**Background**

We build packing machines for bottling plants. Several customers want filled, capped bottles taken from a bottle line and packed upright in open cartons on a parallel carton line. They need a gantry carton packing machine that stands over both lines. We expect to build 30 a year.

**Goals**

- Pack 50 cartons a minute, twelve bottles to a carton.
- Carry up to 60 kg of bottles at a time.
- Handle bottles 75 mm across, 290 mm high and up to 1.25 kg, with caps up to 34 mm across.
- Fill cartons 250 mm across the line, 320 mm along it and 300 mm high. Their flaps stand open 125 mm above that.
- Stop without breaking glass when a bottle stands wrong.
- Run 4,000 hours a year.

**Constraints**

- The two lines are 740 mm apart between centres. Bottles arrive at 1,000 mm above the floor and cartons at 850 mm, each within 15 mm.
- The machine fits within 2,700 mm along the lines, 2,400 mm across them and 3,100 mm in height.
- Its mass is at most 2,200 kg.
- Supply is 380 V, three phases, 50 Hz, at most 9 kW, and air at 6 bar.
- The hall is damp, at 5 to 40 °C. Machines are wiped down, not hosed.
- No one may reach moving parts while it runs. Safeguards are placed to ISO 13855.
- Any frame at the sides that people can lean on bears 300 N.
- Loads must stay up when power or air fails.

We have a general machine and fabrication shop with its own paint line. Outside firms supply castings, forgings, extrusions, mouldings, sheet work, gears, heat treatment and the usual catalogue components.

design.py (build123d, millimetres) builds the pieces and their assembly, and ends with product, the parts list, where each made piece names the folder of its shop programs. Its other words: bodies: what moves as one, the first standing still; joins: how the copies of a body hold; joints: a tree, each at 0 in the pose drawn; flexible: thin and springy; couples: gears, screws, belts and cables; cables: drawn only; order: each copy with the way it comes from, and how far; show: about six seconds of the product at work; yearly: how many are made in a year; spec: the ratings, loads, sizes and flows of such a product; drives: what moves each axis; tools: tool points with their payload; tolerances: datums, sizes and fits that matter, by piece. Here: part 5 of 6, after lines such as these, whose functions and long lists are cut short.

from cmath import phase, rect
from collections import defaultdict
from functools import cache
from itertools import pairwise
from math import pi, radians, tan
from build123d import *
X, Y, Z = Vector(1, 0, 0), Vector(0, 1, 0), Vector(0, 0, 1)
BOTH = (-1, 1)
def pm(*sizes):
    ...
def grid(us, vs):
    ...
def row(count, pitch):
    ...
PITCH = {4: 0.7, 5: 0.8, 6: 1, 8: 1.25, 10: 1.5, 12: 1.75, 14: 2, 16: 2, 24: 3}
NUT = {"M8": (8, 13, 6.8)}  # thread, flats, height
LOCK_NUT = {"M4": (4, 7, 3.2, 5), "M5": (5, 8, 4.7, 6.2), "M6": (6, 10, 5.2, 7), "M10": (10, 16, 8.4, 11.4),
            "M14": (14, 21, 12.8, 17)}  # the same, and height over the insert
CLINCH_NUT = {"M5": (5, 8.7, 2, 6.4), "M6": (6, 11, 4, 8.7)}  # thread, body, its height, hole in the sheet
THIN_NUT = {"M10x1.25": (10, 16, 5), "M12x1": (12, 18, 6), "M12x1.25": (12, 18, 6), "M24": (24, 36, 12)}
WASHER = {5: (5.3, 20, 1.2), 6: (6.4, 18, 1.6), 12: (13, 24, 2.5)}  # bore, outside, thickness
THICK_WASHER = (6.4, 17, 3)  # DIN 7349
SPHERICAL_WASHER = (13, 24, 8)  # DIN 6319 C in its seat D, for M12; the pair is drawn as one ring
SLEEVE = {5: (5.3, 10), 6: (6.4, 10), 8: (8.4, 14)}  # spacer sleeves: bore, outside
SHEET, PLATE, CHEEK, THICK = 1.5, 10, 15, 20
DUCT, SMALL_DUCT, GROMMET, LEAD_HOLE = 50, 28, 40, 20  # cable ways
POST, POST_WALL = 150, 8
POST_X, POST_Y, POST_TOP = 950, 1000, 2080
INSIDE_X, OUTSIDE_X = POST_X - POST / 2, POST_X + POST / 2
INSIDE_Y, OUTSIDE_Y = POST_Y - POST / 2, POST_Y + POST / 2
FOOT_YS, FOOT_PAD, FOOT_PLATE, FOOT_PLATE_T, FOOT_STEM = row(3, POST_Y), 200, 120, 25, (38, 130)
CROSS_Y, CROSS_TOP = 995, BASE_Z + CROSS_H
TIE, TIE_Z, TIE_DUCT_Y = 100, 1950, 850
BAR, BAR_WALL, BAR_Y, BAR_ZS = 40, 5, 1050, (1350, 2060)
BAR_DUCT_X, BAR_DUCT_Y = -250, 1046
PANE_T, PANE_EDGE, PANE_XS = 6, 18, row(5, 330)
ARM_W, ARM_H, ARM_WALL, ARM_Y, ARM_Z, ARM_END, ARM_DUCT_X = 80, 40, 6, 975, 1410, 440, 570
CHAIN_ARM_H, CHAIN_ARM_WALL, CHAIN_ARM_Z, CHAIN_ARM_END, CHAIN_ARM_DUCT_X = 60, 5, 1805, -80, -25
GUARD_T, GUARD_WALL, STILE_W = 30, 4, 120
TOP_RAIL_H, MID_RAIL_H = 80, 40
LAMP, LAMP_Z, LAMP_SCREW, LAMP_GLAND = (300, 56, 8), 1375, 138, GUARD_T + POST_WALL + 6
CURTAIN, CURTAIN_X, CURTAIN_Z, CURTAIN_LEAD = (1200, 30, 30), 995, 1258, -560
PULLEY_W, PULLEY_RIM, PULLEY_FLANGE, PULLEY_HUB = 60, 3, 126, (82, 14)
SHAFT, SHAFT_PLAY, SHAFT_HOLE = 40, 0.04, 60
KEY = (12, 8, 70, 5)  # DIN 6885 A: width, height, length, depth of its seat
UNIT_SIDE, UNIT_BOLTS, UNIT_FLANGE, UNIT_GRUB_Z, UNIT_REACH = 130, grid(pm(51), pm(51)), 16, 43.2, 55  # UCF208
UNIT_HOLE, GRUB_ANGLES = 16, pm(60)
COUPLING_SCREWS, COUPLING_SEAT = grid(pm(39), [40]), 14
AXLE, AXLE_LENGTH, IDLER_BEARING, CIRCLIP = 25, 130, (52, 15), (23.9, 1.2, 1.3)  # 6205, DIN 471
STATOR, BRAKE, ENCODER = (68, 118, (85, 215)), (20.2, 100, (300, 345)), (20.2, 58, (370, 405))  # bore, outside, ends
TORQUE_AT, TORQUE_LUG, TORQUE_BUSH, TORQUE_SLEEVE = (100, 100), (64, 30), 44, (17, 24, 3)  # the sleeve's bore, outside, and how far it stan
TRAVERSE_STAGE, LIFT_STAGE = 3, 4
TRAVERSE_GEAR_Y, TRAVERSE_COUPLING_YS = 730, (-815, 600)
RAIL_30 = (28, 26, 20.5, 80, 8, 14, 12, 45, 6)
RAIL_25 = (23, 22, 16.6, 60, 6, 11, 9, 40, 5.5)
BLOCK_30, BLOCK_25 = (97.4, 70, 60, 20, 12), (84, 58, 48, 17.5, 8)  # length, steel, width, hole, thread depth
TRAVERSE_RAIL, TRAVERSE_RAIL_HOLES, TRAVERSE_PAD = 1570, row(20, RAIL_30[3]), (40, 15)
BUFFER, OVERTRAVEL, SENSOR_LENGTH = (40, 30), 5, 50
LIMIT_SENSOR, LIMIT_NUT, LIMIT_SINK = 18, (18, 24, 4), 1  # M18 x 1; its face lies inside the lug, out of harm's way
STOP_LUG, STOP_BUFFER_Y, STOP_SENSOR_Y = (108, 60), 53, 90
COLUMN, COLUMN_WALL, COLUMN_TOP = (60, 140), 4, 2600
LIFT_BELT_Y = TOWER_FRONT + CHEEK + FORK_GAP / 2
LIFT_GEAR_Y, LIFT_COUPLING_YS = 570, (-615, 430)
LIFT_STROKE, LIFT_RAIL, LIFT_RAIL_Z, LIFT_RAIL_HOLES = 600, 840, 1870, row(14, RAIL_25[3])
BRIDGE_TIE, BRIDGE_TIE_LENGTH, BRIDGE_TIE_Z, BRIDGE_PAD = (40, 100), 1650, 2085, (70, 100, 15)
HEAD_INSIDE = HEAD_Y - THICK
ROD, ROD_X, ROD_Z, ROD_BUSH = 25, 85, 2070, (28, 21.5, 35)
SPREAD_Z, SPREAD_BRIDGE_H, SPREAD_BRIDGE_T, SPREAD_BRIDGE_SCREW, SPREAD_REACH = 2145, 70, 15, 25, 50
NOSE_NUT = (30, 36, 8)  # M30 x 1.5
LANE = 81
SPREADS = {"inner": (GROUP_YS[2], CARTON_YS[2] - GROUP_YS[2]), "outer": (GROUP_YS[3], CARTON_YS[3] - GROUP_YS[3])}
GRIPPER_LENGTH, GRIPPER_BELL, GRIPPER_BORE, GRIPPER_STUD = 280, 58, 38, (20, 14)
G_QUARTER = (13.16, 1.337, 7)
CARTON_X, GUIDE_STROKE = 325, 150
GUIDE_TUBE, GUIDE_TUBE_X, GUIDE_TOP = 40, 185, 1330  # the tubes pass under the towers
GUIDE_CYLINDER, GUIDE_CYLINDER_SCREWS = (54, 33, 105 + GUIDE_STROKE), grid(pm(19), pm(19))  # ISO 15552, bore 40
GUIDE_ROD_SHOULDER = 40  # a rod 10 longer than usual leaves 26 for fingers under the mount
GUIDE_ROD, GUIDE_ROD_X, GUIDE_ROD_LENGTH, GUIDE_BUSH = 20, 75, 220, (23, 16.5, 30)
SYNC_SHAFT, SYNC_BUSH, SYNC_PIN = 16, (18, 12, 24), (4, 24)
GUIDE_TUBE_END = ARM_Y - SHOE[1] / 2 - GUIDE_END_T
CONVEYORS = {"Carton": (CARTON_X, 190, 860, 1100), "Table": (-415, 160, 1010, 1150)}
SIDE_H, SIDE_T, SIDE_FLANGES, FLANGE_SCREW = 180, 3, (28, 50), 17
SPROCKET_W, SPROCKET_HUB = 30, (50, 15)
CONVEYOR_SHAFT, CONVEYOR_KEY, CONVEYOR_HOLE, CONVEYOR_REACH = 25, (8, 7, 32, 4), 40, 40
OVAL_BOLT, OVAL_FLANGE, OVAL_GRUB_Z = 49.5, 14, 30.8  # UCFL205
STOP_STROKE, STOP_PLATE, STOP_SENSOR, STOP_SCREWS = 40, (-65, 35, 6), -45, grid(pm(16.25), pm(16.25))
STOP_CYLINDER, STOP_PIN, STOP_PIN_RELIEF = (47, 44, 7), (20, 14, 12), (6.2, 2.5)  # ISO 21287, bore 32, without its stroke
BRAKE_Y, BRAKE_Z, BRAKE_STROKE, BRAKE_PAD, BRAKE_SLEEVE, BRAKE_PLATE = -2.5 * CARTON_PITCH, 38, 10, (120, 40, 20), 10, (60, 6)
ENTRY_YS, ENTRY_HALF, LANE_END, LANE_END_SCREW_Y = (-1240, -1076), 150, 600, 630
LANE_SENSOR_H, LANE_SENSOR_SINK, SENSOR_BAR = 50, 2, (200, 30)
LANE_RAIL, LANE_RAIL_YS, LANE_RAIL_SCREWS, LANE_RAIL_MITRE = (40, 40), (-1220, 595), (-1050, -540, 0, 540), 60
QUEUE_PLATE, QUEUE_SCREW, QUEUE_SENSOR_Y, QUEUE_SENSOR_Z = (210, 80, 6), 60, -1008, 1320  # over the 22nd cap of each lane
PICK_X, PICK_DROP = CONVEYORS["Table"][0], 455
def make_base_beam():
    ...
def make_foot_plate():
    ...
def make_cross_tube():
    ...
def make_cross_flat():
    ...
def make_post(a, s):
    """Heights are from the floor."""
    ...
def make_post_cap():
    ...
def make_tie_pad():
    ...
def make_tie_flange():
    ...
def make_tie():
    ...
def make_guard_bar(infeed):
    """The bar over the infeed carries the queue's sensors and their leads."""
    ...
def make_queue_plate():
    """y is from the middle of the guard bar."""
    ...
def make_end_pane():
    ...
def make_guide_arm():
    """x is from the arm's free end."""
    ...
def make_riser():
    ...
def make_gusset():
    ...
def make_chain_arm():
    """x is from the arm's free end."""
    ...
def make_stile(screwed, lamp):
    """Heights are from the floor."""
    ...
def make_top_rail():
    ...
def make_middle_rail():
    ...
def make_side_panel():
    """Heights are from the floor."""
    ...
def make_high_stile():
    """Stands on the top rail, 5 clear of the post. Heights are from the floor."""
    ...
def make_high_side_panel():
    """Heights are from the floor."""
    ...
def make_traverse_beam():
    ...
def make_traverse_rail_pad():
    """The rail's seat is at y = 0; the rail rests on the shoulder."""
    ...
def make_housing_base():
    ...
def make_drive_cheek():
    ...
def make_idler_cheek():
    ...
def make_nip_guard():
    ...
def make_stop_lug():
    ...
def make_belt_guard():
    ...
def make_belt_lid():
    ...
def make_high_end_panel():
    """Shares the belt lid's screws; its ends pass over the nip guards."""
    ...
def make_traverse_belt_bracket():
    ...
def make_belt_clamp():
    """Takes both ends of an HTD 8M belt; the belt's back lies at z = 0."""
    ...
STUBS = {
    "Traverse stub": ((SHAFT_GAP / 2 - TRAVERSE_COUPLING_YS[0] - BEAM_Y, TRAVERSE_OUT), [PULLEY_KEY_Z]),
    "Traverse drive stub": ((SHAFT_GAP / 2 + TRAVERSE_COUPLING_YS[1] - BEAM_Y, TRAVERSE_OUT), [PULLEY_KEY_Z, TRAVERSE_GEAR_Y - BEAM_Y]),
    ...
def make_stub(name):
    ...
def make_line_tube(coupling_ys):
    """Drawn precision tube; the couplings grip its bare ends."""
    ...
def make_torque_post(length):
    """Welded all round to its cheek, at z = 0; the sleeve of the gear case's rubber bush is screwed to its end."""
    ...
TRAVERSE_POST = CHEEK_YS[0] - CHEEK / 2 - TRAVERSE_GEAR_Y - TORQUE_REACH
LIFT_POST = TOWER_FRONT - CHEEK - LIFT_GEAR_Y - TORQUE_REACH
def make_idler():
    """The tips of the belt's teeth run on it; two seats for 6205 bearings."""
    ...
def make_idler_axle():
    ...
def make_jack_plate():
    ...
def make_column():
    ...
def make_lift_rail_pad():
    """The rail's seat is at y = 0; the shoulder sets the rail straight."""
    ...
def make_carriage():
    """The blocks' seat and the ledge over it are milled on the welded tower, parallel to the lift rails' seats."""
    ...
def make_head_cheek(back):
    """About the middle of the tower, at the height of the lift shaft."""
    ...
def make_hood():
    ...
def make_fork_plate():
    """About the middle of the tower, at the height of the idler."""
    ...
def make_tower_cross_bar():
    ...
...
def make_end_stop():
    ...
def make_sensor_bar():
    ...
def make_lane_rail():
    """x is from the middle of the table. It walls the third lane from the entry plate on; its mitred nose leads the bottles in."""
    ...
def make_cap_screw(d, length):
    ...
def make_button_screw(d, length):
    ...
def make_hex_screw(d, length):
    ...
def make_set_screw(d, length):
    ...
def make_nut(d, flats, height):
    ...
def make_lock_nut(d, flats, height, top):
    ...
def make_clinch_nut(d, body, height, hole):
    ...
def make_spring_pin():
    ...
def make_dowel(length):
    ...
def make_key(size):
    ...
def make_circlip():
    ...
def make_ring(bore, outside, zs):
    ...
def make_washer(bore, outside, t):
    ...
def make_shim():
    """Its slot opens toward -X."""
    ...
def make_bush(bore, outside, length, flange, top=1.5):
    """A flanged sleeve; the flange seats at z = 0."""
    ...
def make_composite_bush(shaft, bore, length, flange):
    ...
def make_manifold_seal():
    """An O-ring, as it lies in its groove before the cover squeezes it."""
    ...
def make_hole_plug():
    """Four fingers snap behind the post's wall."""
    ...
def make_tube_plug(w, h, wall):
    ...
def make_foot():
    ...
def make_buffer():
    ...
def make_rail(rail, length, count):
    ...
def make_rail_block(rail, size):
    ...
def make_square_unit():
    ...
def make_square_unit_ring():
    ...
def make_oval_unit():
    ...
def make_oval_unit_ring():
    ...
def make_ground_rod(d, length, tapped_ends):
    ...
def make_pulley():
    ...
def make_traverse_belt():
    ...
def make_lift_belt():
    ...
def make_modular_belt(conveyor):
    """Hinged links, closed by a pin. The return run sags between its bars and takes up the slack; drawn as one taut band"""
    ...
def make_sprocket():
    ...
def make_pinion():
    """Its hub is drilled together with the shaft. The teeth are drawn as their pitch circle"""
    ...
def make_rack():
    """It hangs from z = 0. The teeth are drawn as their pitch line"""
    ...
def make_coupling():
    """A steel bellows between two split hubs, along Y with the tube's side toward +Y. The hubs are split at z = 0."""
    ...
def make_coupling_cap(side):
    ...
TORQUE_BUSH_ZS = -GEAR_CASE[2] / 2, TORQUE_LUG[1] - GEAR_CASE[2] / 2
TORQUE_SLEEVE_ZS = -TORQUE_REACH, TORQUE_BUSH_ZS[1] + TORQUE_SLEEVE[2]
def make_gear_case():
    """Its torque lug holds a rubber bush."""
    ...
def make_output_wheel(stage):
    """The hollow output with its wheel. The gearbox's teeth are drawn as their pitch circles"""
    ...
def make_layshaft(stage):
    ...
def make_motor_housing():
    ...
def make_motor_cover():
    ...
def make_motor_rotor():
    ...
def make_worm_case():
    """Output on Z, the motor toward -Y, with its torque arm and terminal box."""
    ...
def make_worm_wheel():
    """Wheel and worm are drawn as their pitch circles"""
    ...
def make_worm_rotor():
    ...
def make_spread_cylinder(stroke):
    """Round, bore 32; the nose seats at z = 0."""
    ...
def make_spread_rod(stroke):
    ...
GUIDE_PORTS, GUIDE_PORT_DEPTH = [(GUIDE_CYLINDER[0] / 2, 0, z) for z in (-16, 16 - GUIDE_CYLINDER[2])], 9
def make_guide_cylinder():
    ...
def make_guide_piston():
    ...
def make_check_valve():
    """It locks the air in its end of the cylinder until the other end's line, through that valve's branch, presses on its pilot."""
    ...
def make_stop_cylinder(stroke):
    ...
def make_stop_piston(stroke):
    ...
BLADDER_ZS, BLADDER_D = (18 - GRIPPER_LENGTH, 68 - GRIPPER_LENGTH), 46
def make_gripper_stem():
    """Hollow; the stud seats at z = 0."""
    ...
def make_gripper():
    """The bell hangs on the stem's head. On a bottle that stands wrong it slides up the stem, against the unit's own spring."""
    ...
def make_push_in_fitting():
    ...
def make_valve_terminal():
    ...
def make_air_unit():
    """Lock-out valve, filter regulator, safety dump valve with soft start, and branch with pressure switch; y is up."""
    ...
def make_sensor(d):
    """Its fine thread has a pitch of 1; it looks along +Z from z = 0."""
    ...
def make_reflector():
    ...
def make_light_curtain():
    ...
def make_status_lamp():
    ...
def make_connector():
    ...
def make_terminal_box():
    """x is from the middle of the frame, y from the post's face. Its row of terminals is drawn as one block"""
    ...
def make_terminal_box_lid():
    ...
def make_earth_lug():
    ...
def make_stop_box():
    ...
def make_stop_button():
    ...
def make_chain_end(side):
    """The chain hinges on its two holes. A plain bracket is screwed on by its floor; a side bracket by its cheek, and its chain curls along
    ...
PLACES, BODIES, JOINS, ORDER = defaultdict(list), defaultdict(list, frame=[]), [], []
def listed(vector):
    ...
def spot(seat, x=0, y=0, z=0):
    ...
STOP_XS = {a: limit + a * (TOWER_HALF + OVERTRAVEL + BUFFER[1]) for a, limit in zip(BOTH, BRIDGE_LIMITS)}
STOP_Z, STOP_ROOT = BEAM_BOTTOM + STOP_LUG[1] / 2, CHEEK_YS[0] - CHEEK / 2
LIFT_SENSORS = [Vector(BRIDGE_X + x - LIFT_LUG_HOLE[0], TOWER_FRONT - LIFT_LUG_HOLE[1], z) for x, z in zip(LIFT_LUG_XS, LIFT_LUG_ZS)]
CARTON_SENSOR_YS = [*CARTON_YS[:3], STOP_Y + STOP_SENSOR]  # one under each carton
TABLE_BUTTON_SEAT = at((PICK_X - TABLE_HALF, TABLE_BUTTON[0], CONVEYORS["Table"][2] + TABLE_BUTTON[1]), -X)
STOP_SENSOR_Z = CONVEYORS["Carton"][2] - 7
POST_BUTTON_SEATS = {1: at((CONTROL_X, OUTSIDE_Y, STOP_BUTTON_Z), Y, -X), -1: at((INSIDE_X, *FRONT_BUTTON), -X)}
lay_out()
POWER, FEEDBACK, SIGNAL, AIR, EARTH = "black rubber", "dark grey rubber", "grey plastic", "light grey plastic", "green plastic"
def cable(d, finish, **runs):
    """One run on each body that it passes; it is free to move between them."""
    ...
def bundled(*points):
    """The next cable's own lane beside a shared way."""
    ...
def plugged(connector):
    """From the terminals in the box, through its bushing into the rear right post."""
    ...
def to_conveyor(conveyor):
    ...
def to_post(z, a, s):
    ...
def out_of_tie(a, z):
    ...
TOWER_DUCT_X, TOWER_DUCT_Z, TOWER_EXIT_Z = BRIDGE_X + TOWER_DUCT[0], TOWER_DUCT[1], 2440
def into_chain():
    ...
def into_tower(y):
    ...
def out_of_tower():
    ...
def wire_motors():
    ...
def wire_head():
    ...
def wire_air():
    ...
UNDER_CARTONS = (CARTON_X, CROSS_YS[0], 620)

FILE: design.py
def wire_sensors():
    for a in BOTH:
        end = Vector(STOP_XS[a] + a * (SENSOR_LENGTH + LIMIT_SINK), STOP_ROOT - STOP_SENSOR_Y, STOP_Z)
        turn = end + X * a * 25
        cable(5, SIGNAL, frame=plugged("signal") + out_of_tie(a, TIE_Z + 100) + [(turn.X, turn.Y, TIE_Z + 100), turn, end])
        for s in BOTH:
            z = CURTAIN_Z + CURTAIN_LEAD
            way = plugged("signal") + ([] if a > 0 and s > 0 else to_post(z, a, s))
            cable(5, SIGNAL, frame=way + [(a * CURTAIN_X, s * (POST_Y - 30), z), (a * CURTAIN_X, s * INSIDE_Y, z)])
    gland = OUTSIDE_X + GUARD_T - LAMP_GLAND
    for s in BOTH:
        cable(5, SIGNAL, frame=plugged("signal") + to_post(LAMP_Z, 1, s) + [(gland - 25, s * POST_Y, LAMP_Z), (gland, s * POST_Y, LAMP_Z)])
    for s, seat in POST_BUTTON_SEATS.items():
        cable(6, SIGNAL, frame=plugged("signal") + to_post(seat.position.Z, 1, s) + [spot(seat, z=-30), seat.position])
    for x in row(3, LANE):
        end = Vector(PICK_X + x, QUEUE_SENSOR_Y, QUEUE_SENSOR_Z + SENSOR_LENGTH)
        way = bundled((POST_X, -BAR_DUCT_Y, BAR_ZS[0]), (BAR_DUCT_X, -BAR_Y, BAR_ZS[0]), (BAR_DUCT_X, -BAR_Y, QUEUE_SENSOR_Z - 20),
                      (BAR_DUCT_X, end.Y + 5, QUEUE_SENSOR_Z - 20), (BAR_DUCT_X, end.Y + 5, end.Z + 30))
        cable(5, SIGNAL, frame=plugged("signal") + to_post(BAR_ZS[0] - 100, 1, -1) + way + [end + Z * 30, end])
    lower, upper = [face + Z * way * (SENSOR_LENGTH + LIMIT_SINK) for face, way in zip(LIFT_SENSORS, BOTH)]
    behind, under = LIFT_BELT_Y + 38, lower.Z - 17
    cable(5, SIGNAL, frame=plugged("signal") + into_chain(),
          traverse=into_tower(behind) + [(lower.X, behind, TOWER_DUCT_Z - 60), (lower.X, behind, under), (lower.X, lower.Y, under), lower])
    cable(5, SIGNAL, frame=plugged("signal") + into_chain(), traverse=out_of_tower() + [(upper.X, upper.Y, TOWER_EXIT_Z), upper])
    for y in CARTON_SENSOR_YS:
        end = Vector(CARTON_X, y, STOP_SENSOR_Z - SENSOR_LENGTH)
        cable(5, SIGNAL, frame=plugged("signal") + to_conveyor("Carton") + bundled(UNDER_CARTONS) + [(end.X, end.Y, UNDER_CARTONS[2]), end])
    middle, half, top, _ = CONVEYORS["Table"]
    for k, x in enumerate(row(3, LANE)[::-1]):
        end = Vector(middle + x, LANE_END + LANE_SENSOR_SINK + SENSOR_LENGTH, top + LANE_SENSOR_H)
        turn, beside = end + Y * (25 + 8 * k), middle + half + 15
        cable(5, SIGNAL, frame=plugged("signal") + to_conveyor("Table") + [(beside, turn.Y, top - 300), (beside, turn.Y, end.Z), turn, end])
    end, x, z = spot(TABLE_BUTTON_SEAT, 0, 34, 25), middle + half - 15, top - SIDE_H - 8
    under_side = [(x + 30, CROSS_Y - 100, z - 80), (x, CROSS_Y - 200, z), (x, end.Y, z), (end.X, end.Y, z)]
    cable(6, SIGNAL, frame=plugged("signal") + to_conveyor("Table") + under_side + [end])


wire_motors()
wire_head()
wire_air()
wire_sensors()


if __name__ == "__main__":
    assembly = Compound(children=[
        *[place * make_base_beam() for place in PLACES["Base beam"]],  # Base beam
        *[place * make_cross_tube() for place in PLACES["Cross tube"]],  # Cross tube
        *[place * make_cross_flat() for place in PLACES["Cross flat"]],  # Cross flat
        *[place * make_foot_plate() for place in PLACES["Foot plate"]],  # Foot plate
        *[place * make_post(-1, -1) for place in PLACES["Front left post"]],  # Front left post
        *[place * make_post_cap() for place in PLACES["Post cap"]],  # Post cap
        *[place * make_tie_pad() for place in PLACES["Tie pad"]],  # Tie pad
        *[place * make_post(-1, 1) for place in PLACES["Rear left post"]],  # Rear left post
        *[place * make_post(1, -1) for place in PLACES["Front right post"]],  # Front right post
        *[place * make_post(1, 1) for place in PLACES["Rear right post"]],  # Rear right post
        *[place * make_guard_bar(False) for place in PLACES["Guard bar"]],  # Guard bar
        *[place * make_guide_arm() for place in PLACES["Guide arm"]],  # Guide arm
        *[place * make_gusset() for place in PLACES["Gusset"]],  # Gusset
        *[place * make_riser() for place in PLACES["Riser"]],  # Riser
        *[place * make_guard_bar(True) for place in PLACES["Infeed guard bar"]],  # Infeed guard bar
        *[place * make_chain_arm() for place in PLACES["Chain arm"]],  # Chain arm
        *[place * make_foot() for place in PLACES["Levelling foot"]],  # Levelling foot
        *[place * make_tie() for place in PLACES["Tie"]],  # Tie
        *[place * make_tie_flange() for place in PLACES["Tie flange"]],  # Tie flange
        *[place * make_bush(GROMMET - 6, GROMMET, 9, GROMMET + 8) for place in PLACES["Cable bushing"]],  # Cable bushing
        *[place * make_tube_plug(POST, POST, POST_WALL) for place in PLACES["Base plug"]],  # Base plug
        *[place * make_bush(LEAD_HOLE - 4, LEAD_HOLE, 8, LEAD_HOLE + 6) for place in PLACES["Lead bushing"]],  # Lead bushing
        *[place * make_tube_plug(ARM_W, ARM_H, ARM_WALL) for place in PLACES["Guide arm plug"]],  # Guide arm plug
        *[place * make_tube_plug(ARM_W, CHAIN_ARM_H, CHAIN_ARM_WALL) for place in PLACES["Chain arm plug"]],  # Chain arm plug
        *[place * make_hole_plug() for place in PLACES["Hole plug"]],  # Hole plug
        *[place * make_end_pane() for place in PLACES["End pane"]],  # End pane
        *[place * make_washer(*SLEEVE[5], PANE_T) for place in PLACES["Pane sleeve"]],  # Pane sleeve
        *[place * make_washer(*WASHER[5]) for place in PLACES["Large washer M5"]],  # Large washer M5
        *[place * make_chain_end(False) for place in PLACES["Chain end bracket"]],  # Chain end bracket
        *[place * make_traverse_beam() for place in PLACES["Traverse beam"]],  # Traverse beam
        *[place * make_traverse_rail_pad() for place in PLACES["Traverse rail pad"]],  # Traverse rail pad
        *[place * make_housing_base() for place in PLACES["Housing base"]],  # Housing base
        *[place * make_idler_cheek() for place in PLACES["Idler cheek"]],  # Idler cheek
        *[place * make_stop_lug() for place in PLACES["Stop lug"]],  # Stop lug
        *[place * make_drive_cheek() for place in PLACES["Drive cheek"]],  # Drive cheek
        *[place * make_washer(*WASHER[12]) for place in PLACES["Washer M12"]],  # Washer M12
        *[place * make_dowel(30) for place in PLACES["Dowel"]],  # Dowel
        *[place * make_rail(RAIL_30, TRAVERSE_RAIL, len(TRAVERSE_RAIL_HOLES)) for place in PLACES["Traverse rail"]],  # Traverse rail
        *[place * make_rail_block(RAIL_30, BLOCK_30) for place in PLACES["Traverse block"]],  # Traverse block
        *[place * make_buffer() for place in PLACES["Buffer"]],  # Buffer
        *[place * make_pulley() for place in PLACES["Pulley"]],  # Pulley
        *[place * make_stub("Traverse stub") for place in PLACES["Traverse stub"]],  # Traverse stub
        *[place * make_key(KEY) for place in PLACES["Key 12x8x70"]],  # Key 12x8x70
        *[place * make_square_unit() for place in PLACES["Square bearing unit"]],  # Square bearing unit
        *[place * make_square_unit_ring() for place in PLACES["Square unit ring"]],  # Square unit ring
        *[place * make_idler() for place in PLACES["Idler"]],  # Idler
        *[place * make_ring(33.7, IDLER_BEARING[0], (0, IDLER_BEARING[1])) for place in PLACES["Idler bearing outer ring"]],  # Idler bearing outer ring
        *[place * make_ring(AXLE, 33.6, (0, IDLER_BEARING[1])) for place in PLACES["Idler bearing inner ring"]],  # Idler bearing inner ring
        *[place * make_idler_axle() for place in PLACES["Idler axle"]],  # Idler axle
        *[place * make_circlip() for place in PLACES["Circlip"]],  # Circlip
        *[place * make_jack_plate() for place in PLACES["Jack plate"]],  # Jack plate
        *[place * make_traverse_belt() for place in PLACES["Traverse belt"]],  # Traverse belt
        *[place * make_torque_post(TRAVERSE_POST) for place in PLACES["Traverse torque post"]],  # Traverse torque post
        *[place * make_sensor(LIMIT_SENSOR) for place in PLACES["Limit sensor"]],  # Limit sensor
        *[place * make_nut(*LIMIT_NUT) for place in PLACES["Limit sensor nut"]],  # Limit sensor nut
        *[place * make_stub("Traverse drive stub") for place in PLACES["Traverse drive stub"]],  # Traverse drive stub
        *[place * make_gear_case() for place in PLACES["Traverse gear case"]],  # Traverse gear case
        *[place * make_output_wheel(TRAVERSE_STAGE) for place in PLACES["Traverse output wheel"]],  # Traverse output wheel
        *[place * make_layshaft(TRAVERSE_STAGE) for place in PLACES["Traverse layshaft"]],  # Traverse layshaft
        *[place * make_motor_rotor() for place in PLACES["Traverse rotor"]],  # Traverse rotor
        *[place * make_ring(*STATOR) for place in PLACES["Traverse stator"]],  # Traverse stator
        *[place * make_motor_housing() for place in PLACES["Traverse motor housing"]],  # Traverse motor housing
        *[place * make_ring(*BRAKE) for place in PLACES["Traverse brake"]],  # Traverse brake
        *[place * make_ring(*ENCODER) for place in PLACES["Traverse encoder"]],  # Traverse encoder
        *[place * make_motor_cover() for place in PLACES["Traverse motor cover"]],  # Traverse motor cover
        *[place * make_ring(TORQUE_SLEEVE[1], TORQUE_BUSH, TORQUE_BUSH_ZS) for place in PLACES["Traverse torque bush"]],  # Traverse torque bush
        *[place * make_ring(*TORQUE_SLEEVE[:2], TORQUE_SLEEVE_ZS) for place in PLACES["Traverse torque sleeve"]],  # Traverse torque sleeve
        *[place * make_coupling() for place in PLACES["Bellows coupling"]],  # Bellows coupling
        *[place * make_line_tube(TRAVERSE_COUPLING_YS) for place in PLACES["Traverse line tube"]],  # Traverse line tube
        *[place * make_coupling_cap(-1) for place in PLACES["Coupling cap 40"]],  # Coupling cap 40
        *[place * make_coupling_cap(1) for place in PLACES["Coupling cap 50"]],  # Coupling cap 50
        *[place * make_column() for place in PLACES["Column"]],  # Column
        *[place * make_fork_plate() for place in PLACES["Fork plate"]],  # Fork plate
        *[place * make_tower_cross_bar() for place in PLACES["Tower cross bar"]],  # Tower cross bar
        *[place * make_head_cheek(False) for place in PLACES["Head cheek"]],  # Head cheek
        *[place * make_torque_post(LIFT_POST) for place in PLACES["Lift torque post"]],  # Lift torque post
        *[place * make_head_cheek(True) for place in PLACES["Back cheek"]],  # Back cheek
        *[place * make_carriage() for place in PLACES["Carriage"]],  # Carriage
        *[place * make_lift_rail_pad() for place in PLACES["Lift rail pad"]],  # Lift rail pad
        *[place * make_bridge_pad() for place in PLACES["Bridge pad"]],  # Bridge pad
        *[place * make_lift_stop_lug() for place in PLACES["Lift stop lug"]],  # Lift stop lug
        *[place * make_tube_plug(*COLUMN, COLUMN_WALL) for place in PLACES["Column plug"]],  # Column plug
        *[place * make_rail(RAIL_25, LIFT_RAIL, len(LIFT_RAIL_HOLES)) for place in PLACES["Lift rail"]],  # Lift rail
        *[place * make_rail_block(RAIL_25, BLOCK_25) for place in PLACES["Lift block"]],  # Lift block
        *[place * make_stub("Lift drive stub") for place in PLACES["Lift drive stub"]],  # Lift drive stub
        *[place * make_stub("Return shaft") for place in PLACES["Return shaft"]],  # Return shaft
        *[place * make_gear_case() for place in PLACES["Lift gear case"]],  # Lift gear case
        *[place * make_output_wheel(LIFT_STAGE) for place in PLACES["Lift output wheel"]],  # Lift output wheel
        *[place * make_layshaft(LIFT_STAGE) for place in PLACES["Lift layshaft"]],  # Lift layshaft
        *[place * make_motor_rotor() for place in PLACES["Lift rotor"]],  # Lift rotor
        *[place * make_ring(*STATOR) for place in PLACES["Lift stator"]],  # Lift stator
        *[place * make_motor_housing() for place in PLACES["Lift motor housing"]],  # Lift motor housing
        *[place * make_ring(*BRAKE) for place in PLACES["Lift brake"]],  # Lift brake
        *[place * make_ring(*ENCODER) for place in PLACES["Lift encoder"]],  # Lift encoder
        *[place * make_motor_cover() for place in PLACES["Lift motor cover"]],  # Lift motor cover
        *[place * make_ring(TORQUE_SLEEVE[1], TORQUE_BUSH, TORQUE_BUSH_ZS) for place in PLACES["Lift torque bush"]],  # Lift torque bush
        *[place * make_ring(*TORQUE_SLEEVE[:2], TORQUE_SLEEVE_ZS) for place in PLACES["Lift torque sleeve"]],  # Lift torque sleeve
        *[place * make_lift_belt() for place in PLACES["Lift belt"]],  # Lift belt
        *[place * make_hood() for place in PLACES["Hood"]],  # Hood
        *[place * make_back_cover("Lower", duct=True) for place in PLACES["Cable cover"]],  # Cable cover
        *[place * make_back_cover("Upper") for place in PLACES["Upper back cover"]],  # Upper back cover
        *[place * make_earth_lug() for place in PLACES["Earth lug"]],  # Earth lug
        *[place * make_stub("Lift stub") for place in PLACES["Lift stub"]],  # Lift stub
        *[place * make_back_cover("Lower") for place in PLACES["Lower back cover"]],  # Lower back cover
        *[place * make_bridge_tie() for place in PLACES["Bridge tie"]],  # Bridge tie
        *[place * make_tube_plug(*BRIDGE_TIE, COLUMN_WALL) for place in PLACES["Bridge tie plug"]],  # Bridge tie plug
        *[place * make_chain_carrier() for place in PLACES["Chain carrier"]],  # Chain carrier
        *[place * make_line_tube(LIFT_COUPLING_YS) for place in PLACES["Lift line tube"]],  # Lift line tube
        *[place * make_traverse_belt_bracket() for place in PLACES["Traverse belt bracket"]],  # Traverse belt bracket
        *[place * make_belt_clamp() for place in PLACES["Belt clamp"]],  # Belt clamp
        *[place * make_belt_guard() for place in PLACES["Belt guard"]],  # Belt guard
        *[place * make_belt_lid() for place in PLACES["Belt lid"]],  # Belt lid
        *[place * make_high_end_panel() for place in PLACES["High end panel"]],  # High end panel
        *[place * make_nip_guard() for place in PLACES["Nip guard"]],  # Nip guard
        *[place * make_lift_belt_bracket() for place in PLACES["Lift belt bracket"]],  # Lift belt bracket
        *[place * make_front_strip(False) for place in PLACES["Front strip"]],  # Front strip
        *[place * make_lift_slide() for place in PLACES["Lift slide"]],  # Lift slide
        *[place * make_front_strip(True) for place in PLACES["Chain strip"]],  # Chain strip
        *[place * make_chain_end(True) for place in PLACES["Chain side bracket"]],  # Chain side bracket
        *[place * make_centre_bar() for place in PLACES["Centre bar"]],  # Centre bar
        *[place * make_ground_rod(ROD, 2 * HEAD_INSIDE, 2) for place in PLACES["Head rod"]],  # Head rod
        *[place * make_manifold() for place in PLACES["Manifold"]],  # Manifold
        *[place * make_manifold_seal() for place in PLACES["Manifold seal"]],  # Manifold seal
        *[place * make_manifold_cover() for place in PLACES["Manifold cover"]],  # Manifold cover
        *[place * make_carrier(False) for place in PLACES["Carrier"]],  # Carrier
        *[place * make_composite_bush(ROD, *ROD_BUSH) for place in PLACES["Head bush"]],  # Head bush
        *[place * make_carrier(True) for place in PLACES["Driven carrier"]],  # Driven carrier
        *[place * make_push_in_fitting() for place in PLACES["Push-in fitting"]],  # Push-in fitting
        *[place * make_gripper() for place in PLACES["Gripper bell"]],  # Gripper bell
        *[place * make_gripper_stem() for place in PLACES["Gripper stem"]],  # Gripper stem
        *[place * make_ring(GRIPPER_BORE, BLADDER_D, BLADDER_ZS) for place in PLACES["Gripper bladder"]],  # Gripper bladder
        *[place * make_cylinder_bridge() for place in PLACES["Cylinder bridge"]],  # Cylinder bridge
        *[place * make_side_beam() for place in PLACES["Side beam"]],  # Side beam
        *[place * make_head_end() for place in PLACES["Head end"]],  # Head end
        *[place * make_sensor(12) for place in PLACES["Jam sensor"]],  # Jam sensor
        *[place * make_washer(*SPHERICAL_WASHER) for place in PLACES["Spherical washer"]],  # Spherical washer
        *[place * make_nut(*NOSE_NUT) for place in PLACES["Cylinder nose nut"]],  # Cylinder nose nut
        *[place * make_spread_cylinder(SPREADS["inner"][1]) for place in PLACES["Inner spread cylinder"]],  # Inner spread cylinder
        *[place * make_spread_rod(SPREADS["inner"][1]) for place in PLACES["Inner spread rod"]],  # Inner spread rod
        *[place * make_spread_cylinder(SPREADS["outer"][1]) for place in PLACES["Outer spread cylinder"]],  # Outer spread cylinder
        *[place * make_spread_rod(SPREADS["outer"][1]) for place in PLACES["Outer spread rod"]],  # Outer spread rod
        *[place * make_reflector() for place in PLACES["Reflector"]],  # Reflector
        *[place * make_valve_terminal() for place in PLACES["Head valve terminal"]],  # Head valve terminal
        *[place * make_shim() for place in PLACES["Shim"]],  # Shim
        *[place * make_dowel(40) for place in PLACES["Head dowel"]],  # Head dowel
        *[place * make_guide_tube(GUIDE_TUBE_END) for place in PLACES["Sync tube"]],  # Sync tube
        *[place * make_sync_bearing_plate() for place in PLACES["Sync bearing plate"]],  # Sync bearing plate
        *[place * make_guide_portal() for place in PLACES["Guide portal"]],  # Guide portal
        *[place * make_guide_tube(ARM_Y + ARM_W / 2) for place in PLACES["Guide tube"]],  # Guide tube
        *[place * make_guide_flat() for place in PLACES["Guide flat"]],  # Guide flat
        *[place * make_end_portal() for place in PLACES["End portal"]],  # End portal
        *[place * make_guide_end() for place in PLACES["Guide end"]],  # Guide end
        *[place * make_finger("Side") for place in PLACES["Side finger"]],  # Side finger
        *[place * make_finger("End") for place in PLACES["End finger"]],  # End finger
        *[place * make_composite_bush(SYNC_SHAFT, *SYNC_BUSH) for place in PLACES["Sync bush"]],  # Sync bush
        *[place * make_sync_shaft() for place in PLACES["Sync shaft"]],  # Sync shaft
        *[place * make_pinion() for place in PLACES["Pinion"]],  # Pinion
        *[place * make_spring_pin() for place in PLACES["Spring pin"]],  # Spring pin
        *[place * make_rack_shoe() for place in PLACES["Rack shoe"]],  # Rack shoe
        *[place * make_tube_plug(GUIDE_TUBE, GUIDE_TUBE, 2) for place in PLACES["Guide tube plug"]],  # Guide tube plug
        *[place * make_ground_rod(GUIDE_ROD, GUIDE_ROD_LENGTH, 1) for place in PLACES["Guide rod"]],  # Guide rod
        *[place * make_guide_mount() for place in PLACES["Guide mount"]],  # Guide mount
        *[place * make_composite_bush(GUIDE_ROD, *GUIDE_BUSH) for place in PLACES["Guide bush"]],  # Guide bush
        *[place * make_rack() for place in PLACES["Rack"]],  # Rack
        *[place * make_guide_cylinder() for place in PLACES["Guide cylinder"]],  # Guide cylinder
        *[place * make_guide_piston() for place in PLACES["Guide piston rod"]],  # Guide piston rod
        *[place * make_check_valve() for place in PLACES["Check valve"]],  # Check valve
        *[place * make_washer(*THICK_WASHER) for place in PLACES["Thick washer M6"]],  # Thick washer M6
        *[place * make_conveyor_side("Carton") for place in PLACES["Carton side"]],  # Carton side
        *[place * make_bed_bar() for place in PLACES["Carton bed bar"]],  # Carton bed bar
        *[place * make_return_bar("Carton") for place in PLACES["Carton return bar"]],  # Carton return bar
        *[place * make_stop_plate() for place in PLACES["Stop plate"]],  # Stop plate
        *[place * make_carton_sensor_bar() for place in PLACES["Carton sensor bar"]],  # Carton sensor bar
        *[place * make_bed_strip() for place in PLACES["Bed strip"]],  # Bed strip
        *[place * make_edge_guide() for place in PLACES["Edge guide"]],  # Edge guide
        *[place * make_end_cover("Carton") for place in PLACES["Carton end cover"]],  # Carton end cover
        *[place * make_leg("Carton") for place in PLACES["Carton leg"]],  # Carton leg
        *[place * make_leg_foot() for place in PLACES["Leg foot"]],  # Leg foot
        *[place * make_leg_brace("Carton") for place in PLACES["Carton leg brace"]],  # Carton leg brace
        *[place * make_sprocket() for place in PLACES["Sprocket"]],  # Sprocket
        *[place * make_conveyor_shaft("Carton", False) for place in PLACES["Carton tail shaft"]],  # Carton tail shaft
        *[place * make_key(CONVEYOR_KEY) for place in PLACES["Key 8x7x32"]],  # Key 8x7x32
        *[place * make_oval_unit() for place in PLACES["Oval bearing unit"]],  # Oval bearing unit
        *[place * make_oval_unit_ring() for place in PLACES["Oval unit ring"]],  # Oval unit ring
        *[place * make_conveyor_shaft("Carton", True) for place in PLACES["Carton drive shaft"]],  # Carton drive shaft
        *[place * make_torque_spacer() for place in PLACES["Torque spacer"]],  # Torque spacer
        *[place * make_worm_case() for place in PLACES["Worm gearmotor"]],  # Worm gearmotor
        *[place * make_worm_wheel() for place in PLACES["Worm wheel"]],  # Worm wheel
        *[place * make_worm_rotor() for place in PLACES["Worm and rotor"]],  # Worm and rotor
        *[place * make_modular_belt("Carton") for place in PLACES["Carton belt"]],  # Carton belt
        *[place * make_nip_plate("Carton") for place in PLACES["Carton nip plate"]],  # Carton nip plate
        *[place * make_stop_cylinder(STOP_STROKE) for place in PLACES["Stop cylinder"]],  # Stop cylinder
        *[place * make_stop_piston(STOP_STROKE) for place in PLACES["Stop piston rod"]],  # Stop piston rod
        *[place * make_stop_pin() for place in PLACES["Stop pin"]],  # Stop pin
        *[place * make_sensor(12) for place in PLACES["Sensor"]],  # Sensor
        *[place * make_carton_rail(True) for place in PLACES["Brake rail"]],  # Brake rail
        *[place * make_brake_plate() for place in PLACES["Brake plate"]],  # Brake plate
        *[place * make_stop_cylinder(BRAKE_STROKE) for place in PLACES["Brake cylinder"]],  # Brake cylinder
        *[place * make_stop_piston(BRAKE_STROKE) for place in PLACES["Brake piston rod"]],  # Brake piston rod
        *[place * make_washer(*SLEEVE[8], BRAKE_SLEEVE) for place in PLACES["Brake sleeve"]],  # Brake sleeve
        *[place * make_brake_pad() for place in PLACES["Brake pad"]],  # Brake pad
        *[place * make_carton_rail(False) for place in PLACES["Carton rail"]],  # Carton rail
        *[place * make_conveyor_side("Table") for place in PLACES["Table side"]],  # Table side
        *[place * make_bed_comb() for place in PLACES["Table bed bar"]],  # Table bed bar
        *[place * make_return_bar("Table") for place in PLACES["Table return bar"]],  # Table return bar
        *[place * make_end_cover("Table") for place in PLACES["Table end cover"]],  # Table end cover
        *[place * make_leg("Table") for place in PLACES["Table leg"]],  # Table leg
        *[place * make_leg_brace("Table") for place in PLACES["Table leg brace"]],  # Table leg brace

        *[place * make_entry_plate() for place in PLACES["Entry plate"]],  # Entry plate
        *[place * make_lane_guide() for place in PLACES["Lane guide"]],  # Lane guide
        *[place * make_end_stop() for place in PLACES["End stop"]],  # End stop
        *[place * make_sensor_bar() for place in PLACES["Sensor bar"]],  # Sensor bar
        *[place * make_conveyor_shaft("Table", False) for place in PLACES["Table tail shaft"]],  # Table tail shaft
        *[place * make_conveyor_shaft("Table", True) for place in PLACES["Table drive shaft"]],  # Table drive shaft
        *[place * make_modular_belt("Table") for place in PLACES["Table belt"]],  # Table belt
        *[place * make_nip_plate("Table") for place in PLACES["Table nip plate"]],  # Table nip plate
        *[place * make_stop_box() for place in PLACES["Emergency stop box"]],  # Emergency stop box
        *[place * make_stop_button() for place in PLACES["Emergency stop button"]],  # Emergency stop button
        *[place * make_lane_rail() for place in PLACES["Lane rail"]],  # Lane rail
        *[place * make_washer(*SLEEVE[6], LANE_RAIL[1]) for place in PLACES["Lane rail sleeve"]],  # Lane rail sleeve
        *[place * make_washer(*WASHER[6]) for place in PLACES["Large washer M6"]],  # Large washer M6
        *[place * make_light_curtain() for place in PLACES["Light curtain emitter"]],  # Light curtain emitter
        *[place * make_light_curtain() for place in PLACES["Light curtain receiver"]],  # Light curtain receiver
        *[place * make_stile(False, False) for place in PLACES["Middle stile"]],  # Middle stile
        *[place * make_top_rail() for place in PLACES["Top rail"]],  # Top rail
        *[place * make_middle_rail() for place in PLACES["Middle rail"]],  # Middle rail
        *[place * make_stile(True, False) for place in PLACES["End stile"]],  # End stile
        *[place * make_tube_plug(GUARD_T, TOP_RAIL_H, GUARD_WALL) for place in PLACES["Top rail plug"]],  # Top rail plug
        *[place * make_side_panel() for place in PLACES["Side panel"]],  # Side panel
        *[place * make_high_stile() for place in PLACES["High stile"]],  # High stile
        *[place * make_high_side_panel() for place in PLACES["High side panel"]],  # High side panel
        *[place * make_stile(True, True) for place in PLACES["Lamp stile"]],  # Lamp stile
        *[place * make_status_lamp() for place in PLACES["Status lamp"]],  # Status lamp
        *[place * make_terminal_box() for place in PLACES["Terminal box"]],  # Terminal box
        *[place * make_bush(DUCT - 6, DUCT, 14, DUCT + 8) for place in PLACES["Box bushing"]],  # Box bushing
        *[place * make_connector() for place in PLACES["Power socket"]],  # Power socket
        *[place * make_connector() for place in PLACES["Feedback socket"]],  # Feedback socket
        *[place * make_connector() for place in PLACES["Signal socket"]],  # Signal socket
        *[place * make_terminal_box_lid() for place in PLACES["Terminal box lid"]],  # Terminal box lid
        *[place * make_air_unit() for place in PLACES["Air unit"]],  # Air unit
        *[place * make_valve_terminal() for place in PLACES["Valve terminal"]],  # Valve terminal
        *[place * make_queue_plate() for place in PLACES["Queue plate"]],  # Queue plate
        *[place * make_button_screw(4, 8) for place in PLACES["Button screw M4x8"]],  # Button screw M4x8
        *[place * make_button_screw(4, 8) for place in PLACES["Button screw M4x8, thread lock"]],  # Button screw M4x8, thread lock
        *[place * make_button_screw(4, 10) for place in PLACES["Button screw M4x10"]],  # Button screw M4x10
        *[place * make_button_screw(4, 16) for place in PLACES["Button screw M4x16"]],  # Button screw M4x16
        *[place * make_button_screw(5, 10) for place in PLACES["Button screw M5x10"]],  # Button screw M5x10
        *[place * make_button_screw(5, 12) for place in PLACES["Button screw M5x12"]],  # Button screw M5x12
        *[place * make_button_screw(5, 12) for place in PLACES["Button screw M5x12, thread lock"]],  # Button screw M5x12, thread lock
        *[place * make_button_screw(5, 16) for place in PLACES["Button screw M5x16"]],  # Button screw M5x16
        *[place * make_button_screw(6, 10) for place in PLACES["Button screw M6x10"]],  # Button screw M6x10
        *[place * make_button_screw(6, 12) for place in PLACES["Button screw M6x12"]],  # Button screw M6x12
        *[place * make_clinch_nut(*CLINCH_NUT["M5"]) for place in PLACES["Clinch nut M5"]],  # Clinch nut M5
        *[place * make_clinch_nut(*CLINCH_NUT["M6"]) for place in PLACES["Clinch nut M6"]],  # Clinch nut M6
        *[place * make_hex_screw(8, 120) for place in PLACES["Hex screw M8x120"]],  # Hex screw M8x120
        *[place * make_lock_nut(*LOCK_NUT["M4"]) for place in PLACES["Lock nut M4"]],  # Lock nut M4
        *[place * make_lock_nut(*LOCK_NUT["M5"]) for place in PLACES["Lock nut M5"]],  # Lock nut M5
        *[place * make_lock_nut(*LOCK_NUT["M6"]) for place in PLACES["Lock nut M6"]],  # Lock nut M6
        *[place * make_lock_nut(*LOCK_NUT["M10"]) for place in PLACES["Lock nut M10"]],  # Lock nut M10
        *[place * make_lock_nut(*LOCK_NUT["M14"]) for place in PLACES["Lock nut M14"]],  # Lock nut M14
        *[place * make_nut(*NUT["M8"]) for place in PLACES["Nut M8"]],  # Nut M8
        *[place * make_cap_screw(4, 10) for place in PLACES["Screw M4x10"]],  # Screw M4x10
        *[place * make_cap_screw(5, 10) for place in PLACES["Screw M5x10"]],  # Screw M5x10
        *[place * make_cap_screw(5, 10) for place in PLACES["Screw M5x10, thread lock"]],  # Screw M5x10, thread lock
        *[place * make_cap_screw(5, 12) for place in PLACES["Screw M5x12"]],  # Screw M5x12
        *[place * make_cap_screw(5, 20) for place in PLACES["Screw M5x20"]],  # Screw M5x20
        *[place * make_cap_screw(5, 35) for place in PLACES["Screw M5x35, thread lock"]],  # Screw M5x35, thread lock
        *[place * make_cap_screw(6, 10) for place in PLACES["Screw M6x10, thread lock"]],  # Screw M6x10, thread lock
        *[place * make_cap_screw(6, 12) for place in PLACES["Screw M6x12"]],  # Screw M6x12
        *[place * make_cap_screw(6, 16) for place in PLACES["Screw M6x16"]],  # Screw M6x16
        *[place * make_cap_screw(6, 20) for place in PLACES["Screw M6x20"]],  # Screw M6x20
        *[place * make_cap_screw(6, 30) for place in PLACES["Screw M6x30, thread lock"]],  # Screw M6x30, thread lock
        *[place * make_cap_screw(6, 35) for place in PLACES["Screw M6x35"]],  # Screw M6x35
        *[place * make_cap_screw(6, 35) for place in PLACES["Screw M6x35, thread lock"]],  # Screw M6x35, thread lock
        *[place * make_cap_screw(6, 50) for place in PLACES["Screw M6x50"]],  # Screw M6x50
        *[place * make_cap_screw(8, 12) for place in PLACES["Screw M8x12"]],  # Screw M8x12
        *[place * make_cap_screw(8, 25) for place in PLACES["Screw M8x25"]],  # Screw M8x25
        *[place * make_cap_screw(8, 30) for place in PLACES["Screw M8x30"]],  # Screw M8x30
        *[place * make_cap_screw(8, 30) for place in PLACES["Screw M8x30, thread lock"]],  # Screw M8x30, thread lock
        *[place * make_cap_screw(8, 40) for place in PLACES["Screw M8x40"]],  # Screw M8x40
        *[place * make_cap_screw(10, 16) for place in PLACES["Screw M10x16, thread lock"]],  # Screw M10x16, thread lock
        *[place * make_cap_screw(10, 20) for place in PLACES["Screw M10x20"]],  # Screw M10x20
        *[place * make_cap_screw(10, 30) for place in PLACES["Screw M10x30"]],  # Screw M10x30
        *[place * make_cap_screw(10, 35) for place in PLACES["Screw M10x35, thread lock"]],  # Screw M10x35, thread lock
        *[place * make_cap_screw(10, 40) for place in PLACES["Screw M10x40"]],  # Screw M10x40
        *[place * make_cap_screw(10, 80) for place in PLACES["Screw M10x80"]],  # Screw M10x80
        *[place * make_cap_screw(12, 30) for place in PLACES["Screw M12x30"]],  # Screw M12x30
        *[place * make_cap_screw(12, 35) for place in PLACES["Screw M12x35"]],  # Screw M12x35
        *[place * make_cap_screw(12, 35) for place in PLACES["Screw M12x35, thread lock"]],  # Screw M12x35, thread lock
        *[place * make_cap_screw(14, 30) for place in PLACES["Screw M14x30"]],  # Screw M14x30
        *[place * make_cap_screw(14, 40) for place in PLACES["Screw M14x40"]],  # Screw M14x40
        *[place * make_cap_screw(16, 60) for place in PLACES["Screw M16x60, thread lock"]],  # Screw M16x60, thread lock
        *[place * make_set_screw(6, 6) for place in PLACES["Set screw M6x6, thread lock"]],  # Set screw M6x6, thread lock
        *[place * make_set_screw(6, 12) for place in PLACES["Set screw M6x12, thread lock"]],  # Set screw M6x12, thread lock
        *[place * make_set_screw(8, 8) for place in PLACES["Set screw M8x8, thread lock"]],  # Set screw M8x8, thread lock
        *[place * make_set_screw(8, 20) for place in PLACES["Set screw M8x20, thread lock"]],  # Set screw M8x20, thread lock
        *[place * make_nut(*THIN_NUT["M10x1.25"]) for place in PLACES["Thin nut M10x1.25"]],  # Thin nut M10x1.25
        *[place * make_nut(*THIN_NUT["M12x1"]) for place in PLACES["Thin nut M12x1"]],  # Thin nut M12x1
        *[place * make_nut(*THIN_NUT["M12x1.25"]) for place in PLACES["Thin nut M12x1.25"]],  # Thin nut M12x1.25
        *[place * make_nut(*THIN_NUT["M24"]) for place in PLACES["Thin nut M24"]],  # Thin nut M24
    ])

# -------------------------------------------------------------------------------------------------------------- product
S235, S355, C45, STAINLESS, ALUMINIUM = "mild steel S235", "structural steel S355", "steel C45", "stainless steel 304", "aluminium 6061-T6"
GREY, DARK, PALE = "#7c7c7e paint", "#5e5e60 paint", "#b4b4b6 paint"
MADE = {
    (S235, GREY): ["Base beam", "Foot plate", "Front left post", "Rear left post", "Front right post", "Rear right post", "Post cap",
                   "Tie pad", "Tie flange", "Tie", "Guard bar", "Infeed guard bar", "Guide arm", "Riser", "Gusset", "Chain arm", "Traverse beam",
                   "Traverse rail pad", "Traverse torque post", "Carton bed bar",
                   "Housing base", "Drive cheek", "Idler cheek", "Stop lug", "Belt guard", "Jack plate", "Traverse belt bracket", "Chain carrier",
                   "Hood", "Nip guard", "High end panel", "Leg foot",
                   *[f"{conveyor} {piece}" for conveyor in CONVEYORS for piece in ("side", "end cover", "leg", "leg brace")]],
    (S235, DARK): ["Column", "Fork plate", "Tower cross bar", "Head cheek", "Back cheek", "Carriage", "Lift rail pad", "Bridge pad", "Lift stop lug",
                   "Front strip", "Chain strip", "Lower back cover", "Upper back cover", "Cable cover", "Bridge tie", "Middle stile",
                   "End stile", "Lamp stile", "Top rail", "Middle rail", "Side panel", "High stile", "High side panel", "Lift torque post"],
    (S355, "zinc steel"): ["Traverse line tube", "Lift line tube"],
    (C45, "zinc steel"): [*STUBS, "Idler axle"],
    (STAINLESS, "stainless steel"): [
        "Cross tube", "Cross flat", "Belt lid", "Guide tube", "Sync tube", "Sync bearing plate", "Sync shaft", "Guide flat", "Guide end",
        "Guide portal", "End portal", "Bed strip", "Edge guide", "Table bed bar", "Torque spacer", "Carton rail", "Brake rail", "Brake plate",
        "Stop plate", "Stop pin", "Carton sensor bar", "Entry plate", "Lane guide", "End stop", "Sensor bar", "Queue plate",
        *[f"{conveyor} {piece}" for conveyor in CONVEYORS for piece in ("return bar", "tail shaft", "drive shaft", "nip plate")]],
    ("phosphor bronze", "bronze"): ["Rack shoe"],
    (ALUMINIUM, "aluminium"): ["Idler", "Belt clamp", "Lift belt bracket", "Lift slide", "Centre bar", "Cylinder bridge", "Carrier",
                               "Driven carrier", "Manifold", "Manifold cover", "Guide mount", "Brake pad"],
    (ALUMINIUM, DARK): ["Side beam", "Head end"],
    ("PC", "smoked clear"): ["End pane"],
    ("HDPE", "white plastic"): ["Lane rail"],
}


def thread(male, d, start, end, pitch=None):
    return {"male": male, "d": d, "pitch": pitch or PITCH[d], "from": list(start), "to": list(end)}


def tapped(points, d, z, depth):
    return [thread(False, d, (x, y, z), (x, y, z + depth)) for x, y in points]


def hub_thread(d, bore, width, hub):
    """For the set screw of a wheel."""
    z = (width + hub[1]) / 2
    return [thread(False, d, (bore / 2, 0, z), (hub[0] / 2, 0, z))]


def grub_threads(d, bore, ring, z):
    return [thread(False, d, *[listed(Vector(size / 2, 0, z).rotate(Axis.Z, angle)) for size in (bore, ring)]) for angle in GRUB_ANGLES]


def bought(name, material, finish, grams, threads=(), **words):
    return {"bought": name, "material": material, "finish": finish, "grams": grams, **({"threads": list(threads)} if threads else {}), **words}


def gearmotor(axis, name):
    return {
        f"{axis} gear case": bought(name, "cast iron", PALE, 9900),
        f"{axis} torque bush": bought(name, "rubber NR", "black rubber", 38),
        f"{axis} torque sleeve": bought(name, "steel", "zinc steel", 64),
        f"{axis} output wheel": bought(name, "steel", "steel", 4400),
        f"{axis} layshaft": bought(name, "steel", "steel", 2700),
        f"{axis} motor housing": bought(name, "aluminium", "aluminium", 2600),
        f"{axis} stator": bought(name, "electrical steel", "copper", 7000),
        f"{axis} rotor": bought(name, "steel", "steel", 4500),
        f"{axis} brake": bought(name, "steel", "blackened steel", 2200),
        f"{axis} encoder": bought(name, "aluminium", "black plastic", 200),
        f"{axis} motor cover": bought(name, "aluminium", DARK, 850),
    }


def spread_cylinder(group):
    stroke = SPREADS[group][1]
    name, shoulder = f"round air cylinder 32 x {stroke}, with throttle fittings and two switches, 480 N at 6 bar", SPREAD_REACH - THICK / 2 - THIN_NUT["M10x1.25"][2]
    return {
        f"{group.title()} spread cylinder": bought(name, "aluminium", "stainless steel", 290 + stroke, [thread(True, 30, (0, 0, 0), (0, 0, 26), 1.5)]),
        f"{group.title()} spread rod": bought(name, "steel", "chrome", 110 + stroke, [thread(True, 10, (0, 0, shoulder), (0, 0, shoulder + 22), 1.25)]),
    }


def compact_cylinder(kind, stroke):
    name = f"compact air cylinder ISO 21287 32 x {stroke}, with throttle fittings and two switches, 480 N at 6 bar"
    return {
        f"{kind} cylinder": bought(name, "aluminium", "aluminium", 240 + 3 * stroke, tapped(STOP_SCREWS, 6, 0, -16)),
        f"{kind} piston rod": bought(name, "steel", "chrome", 40 + stroke, tapped([(0, 0)], 8, STOP_CYLINDER[2], -14)),
    }


def sensor(name, d, grams):
    return bought(name, "brass", "nickel", grams, [thread(True, d, (0, 0, 0), (0, 0, 10 - SENSOR_LENGTH), 1)])


RAIL_30_NAME = "profile rail and two carriages 30, standard, 1570 long, 38.7 kN"
RAIL_25_NAME = "profile rail and two carriages 25, standard, 840 long, 26.5 kN"
SQUARE_UNIT = "flanged bearing unit UCF208, shaft 40, bolts 102 apart, sealed"
OVAL_UNIT = "oval flanged bearing unit UCFL205, shaft 25, bolts 99 apart, sealed"
WORM_UNIT = "geared motor 380 V 0.37 kW 1400 rpm with worm gearbox 15:1, hollow output 25, torque arm"
GUIDE_UNIT = "air cylinder ISO 15552 40 x 150, rod extended 10, with two switches, 754 N at 6 bar"
COUPLING_UNIT = "metal bellows coupling 300 N m with split clamping hubs, bores 40 and 50"
BOX_UNIT = "terminal box 360 x 160 x 90, die-cast, with 60 terminals and its cut-outs, 380 V"
GRIPPER_UNIT = "bottle neck gripper, bladder type, bore 38, 280 long, 3 to 5 bar, on a sprung stem that gives 50 at 10 to 30 N, with sealing ring"
RACK_SET = "rack and pinion set, module 2, 16 teeth, 20 wide, bore 16, rack 350 long with one end tapped M10"
STOP_STATION = "emergency stop button in its box, two NC contacts, 24 V"
COMPOSITE = "mild steel strip with sintered bronze and PTFE lining"
BOUGHT = {
    **gearmotor("Traverse", "servo motor 380 V 3 kW 9.5 N m 3000 rpm with parallel-shaft gearbox 15:1, brake 16 N m, absolute encoder"),
    **gearmotor("Lift", "servo motor 380 V 3 kW 9.5 N m 3000 rpm with parallel-shaft gearbox 20:1, brake 16 N m, absolute encoder"),
    "Traverse rail": bought(RAIL_30_NAME, "bearing steel", "steel", 7020),
    "Traverse block": bought(RAIL_30_NAME, "bearing steel", "steel", 880, tapped(grid(pm(BLOCK_30[3]), pm(BLOCK_30[3])), 8, RAIL_30[7], -BLOCK_30[4])),
    "Lift rail": bought(RAIL_25_NAME, "bearing steel", "steel", 2700),
    "Lift block": bought(RAIL_25_NAME, "bearing steel", "steel", 510, tapped(grid(pm(BLOCK_25[3]), pm(BLOCK_25[3])), 6, RAIL_25[7], -BLOCK_25[4])),
    "Traverse belt": bought("timing belt HTD 8M, 50 wide, steel cords, cut length 3984", "polyurethane rubber", "white rubber", 1300, flexible=True),
    "Lift belt": bought("timing belt HTD 8M, 50 wide, steel cords, cut length 2952", "polyurethane rubber", "white rubber", 970, flexible=True),
    "Pulley": bought("timing pulley HTD 8M, 48 teeth, 50 wide, bore 40 with keyway", "steel", "blackened steel", 4900,
                     hub_thread(8, SHAFT, PULLEY_W, PULLEY_HUB)),
    "Square bearing unit": bought(SQUARE_UNIT, "cast iron", DARK, 1620),
    "Square unit ring": bought(SQUARE_UNIT, "bearing steel", "steel", 340, grub_threads(8, SHAFT, 51.8, UNIT_GRUB_Z)),
    "Oval bearing unit": bought(OVAL_UNIT, "stainless steel", "stainless steel", 540),
    "Oval unit ring": bought(OVAL_UNIT, "stainless steel 440", "steel", 110, grub_threads(6, CONVEYOR_SHAFT, 33.7, OVAL_GRUB_Z)),
    "Idler bearing outer ring": {"bought": "BEARING 6205"},
    "Idler bearing inner ring": {"bought": "BEARING 6205"},
    "Circlip": bought("shaft circlip DIN 471 25 x 1.2, groove 23.9 x 1.3", "spring steel", "blackened spring steel", 1.8),
    "Large washer M6": bought("large washer ISO7093 M6, 18 x 1.6", "steel", "zinc steel", 2.8),
    "Large washer M5": bought("penny washer M5, 20 x 1.2", "steel", "zinc steel", 2.8),
    "Thick washer M6": bought("thick washer DIN 7349 M6, 17 x 3", "steel", "zinc steel", 4.6),
    "Spherical washer": bought("spherical washer with conical seat DIN 6319 C and D for M12, 24 x 8", "stainless steel", "stainless steel", 20),
    "Washer M12": {"bought": "ISO7089 M12"},
    "Shim": bought("slotted shim 40 x 40 x 2, laminated, peels by 0.05", "stainless steel", "stainless steel", 21),
    "Brake sleeve": bought("spacer sleeve 8.4 x 14 x 10", "stainless steel", "stainless steel", 7.8),
    "Pane sleeve": bought("spacer sleeve 5.3 x 10 x 6", "stainless steel", "stainless steel", 2.7),
    "Lane rail sleeve": bought("spacer sleeve 6.4 x 10 x 40", "stainless steel", "stainless steel", 14.7),
    "Key 12x8x70": bought("parallel key DIN6885 A 12 x 8 x 70, steel C45", "steel", "steel", 51),
    "Key 8x7x32": bought("parallel key DIN6885 A 8 x 7 x 32, stainless steel", "stainless steel", "stainless steel", 13),
    "Bellows coupling": bought(COUPLING_UNIT, "steel", "steel", 2500, tapped([(x, side * y) for side in BOTH for x, y in COUPLING_SCREWS], 12, -1, -30)),
    "Coupling cap 40": bought(COUPLING_UNIT, "steel", "steel", 820),
    "Coupling cap 50": bought(COUPLING_UNIT, "steel", "steel", 740),
    "Dowel": {"bought": "ISO2338 10x30"},
    "Head dowel": {"bought": "ISO2338 10x40"},
    "Buffer": bought("polyurethane buffer 40 x 30, stud M8", "polyurethane rubber", "black rubber", 60, [thread(True, 8, (0, 0, 0), (0, 0, -PLATE))]),
    "Levelling foot": bought("levelling foot M24, pad 200", "stainless steel", "stainless steel", 3200, [thread(True, 24, (0, 0, FOOT_STEM[0]), (0, 0, FOOT_STEM[1]))]),
    "Head rod": bought("precision shaft 25 h6 x 1306, hard chromed, both ends tapped M10", "hardened shaft steel", "chrome", 5000,
                       tapped([(0, 0)], 10, 0, 25) + tapped([(0, 0)], 10, 2 * HEAD_INSIDE, -25)),
    "Guide rod": bought("precision shaft 20 h6 x 220, hard chromed, one end tapped M10", "hardened shaft steel", "chrome", 530, tapped([(0, 0)], 10, 0, 25)),
    "Head bush": bought("flanged composite bush 25 x 28 x 21.5, flange 35", COMPOSITE, "steel", 25),
    "Guide bush": bought("flanged composite bush 20 x 23 x 16.5, flange 30", COMPOSITE, "steel", 16),
    "Sync bush": bought("flanged composite bush 16 x 18 x 12, flange 24", COMPOSITE, "steel", 6.3),
    "Pinion": bought(RACK_SET, "stainless steel", "stainless steel", 125),
    "Rack": bought(RACK_SET, "stainless steel", "stainless steel", 980, tapped([(0, 0)], 10, 0, -20)),
    "Spring pin": bought("slotted spring pin ISO 8752 4 x 24, heavy duty, 11.24 kN", "spring steel", "spring steel", 1.4),
    "Manifold seal": bought("O-ring 530 x 3, NBR 70", "rubber NBR", "black rubber", 15),
    "Cylinder nose nut": bought("nose nut M30 x 1.5 for a round cylinder", "steel", "zinc steel", 26, [thread(False, 30, (0, 0, 0), (0, 0, NOSE_NUT[2]), 1.5)]),
    **spread_cylinder("inner"),
    **spread_cylinder("outer"),
    "Guide cylinder": bought(GUIDE_UNIT, "aluminium", "aluminium", 920, tapped(GUIDE_CYLINDER_SCREWS, 6, 0, -16)
                             + [thread(False, G_QUARTER[0], (x, y, z), (x - GUIDE_PORT_DEPTH, y, z), G_QUARTER[1]) for x, y, z in GUIDE_PORTS]),
    "Check valve": bought("pilot-operated check valve G1/4 with throttle, tube 6, pilot and branch for tube 4", "brass", "nickel", 60,
                          [thread(True, G_QUARTER[0], (0, 0, 0), (0, 0, -G_QUARTER[2]), G_QUARTER[1])]),
    "Guide piston rod": bought(GUIDE_UNIT, "steel", "chrome", 460, [thread(True, 12, (0, 0, GUIDE_ROD_SHOULDER), (0, 0, GUIDE_ROD_SHOULDER + 24), 1.25)]),
    **compact_cylinder("Stop", STOP_STROKE),
    **compact_cylinder("Brake", BRAKE_STROKE),
    "Gripper stem": bought(GRIPPER_UNIT, "aluminium", "aluminium", 100, [thread(True, GRIPPER_STUD[0], (0, 0, 0), (0, 0, GRIPPER_STUD[1]), 1.5)]),
    "Gripper bell": bought(GRIPPER_UNIT, "PA6", "#4a4a4c plastic", 290),
    "Gripper bladder": bought(GRIPPER_UNIT, "polyurethane rubber", "white rubber", 30),
    "Push-in fitting": bought("push-in fitting G1/4, tube 8", "brass", "nickel", 22,
                              [thread(True, G_QUARTER[0], (0, 0, 0), (0, 0, -G_QUARTER[2]), G_QUARTER[1])]),
    "Valve terminal": bought("valve terminal 24 V 10 W, four 5/3 valves with exhaust centre and four spare places, bus node", "aluminium", "aluminium", 1200),
    "Head valve terminal": bought("valve terminal 24 V 10 W, bus node with inputs, four 5/3 valves with exhaust centre, four latching 3/2 "
                                  "valves behind a 4 bar regulator and a check valve", "aluminium", "aluminium", 1600),
    "Air unit": bought("air service unit G1/2: lock-out valve, filter regulator, two-channel safety dump valve with soft start 24 V 4 W, "
                       "pressure switch 24 V", "aluminium", PALE, 1500),
    "Worm gearmotor": bought(WORM_UNIT, "aluminium", GREY, 7200),
    "Worm wheel": bought(WORM_UNIT, "bronze", "bronze", 1100),
    "Worm and rotor": bought(WORM_UNIT, "steel", "steel", 2600),
    "Carton belt": bought("modular belt, a flat-top chain of hinged links, pitch 25, 85 x 4400", "acetal (POM)", "#b8b8ba plastic", 3000),
    "Table belt": bought("modular belt, a flat-top chain of hinged links, pitch 25, 75 x 4600", "acetal (POM)", "#b8b8ba plastic", 2770),
    "Sprocket": bought("sprocket for modular belt, pitch 25, 16 teeth, bore 25 with keyway", "PA6", "white plastic", 400,
                       hub_thread(6, CONVEYOR_SHAFT, SPROCKET_W, SPROCKET_HUB)),
    "Sensor": sensor("photoelectric sensor M12 with background suppression, 24 V 0.5 W, sees from 1 mm to a cut-off of 10 to 50", 12, 25),
    "Jam sensor": sensor("retro-reflective laser sensor M12, 24 V 0.5 W, range 2 m", 12, 25),
    "Reflector": bought("prism reflector 210 x 46", "acrylic", "red plastic", 45),
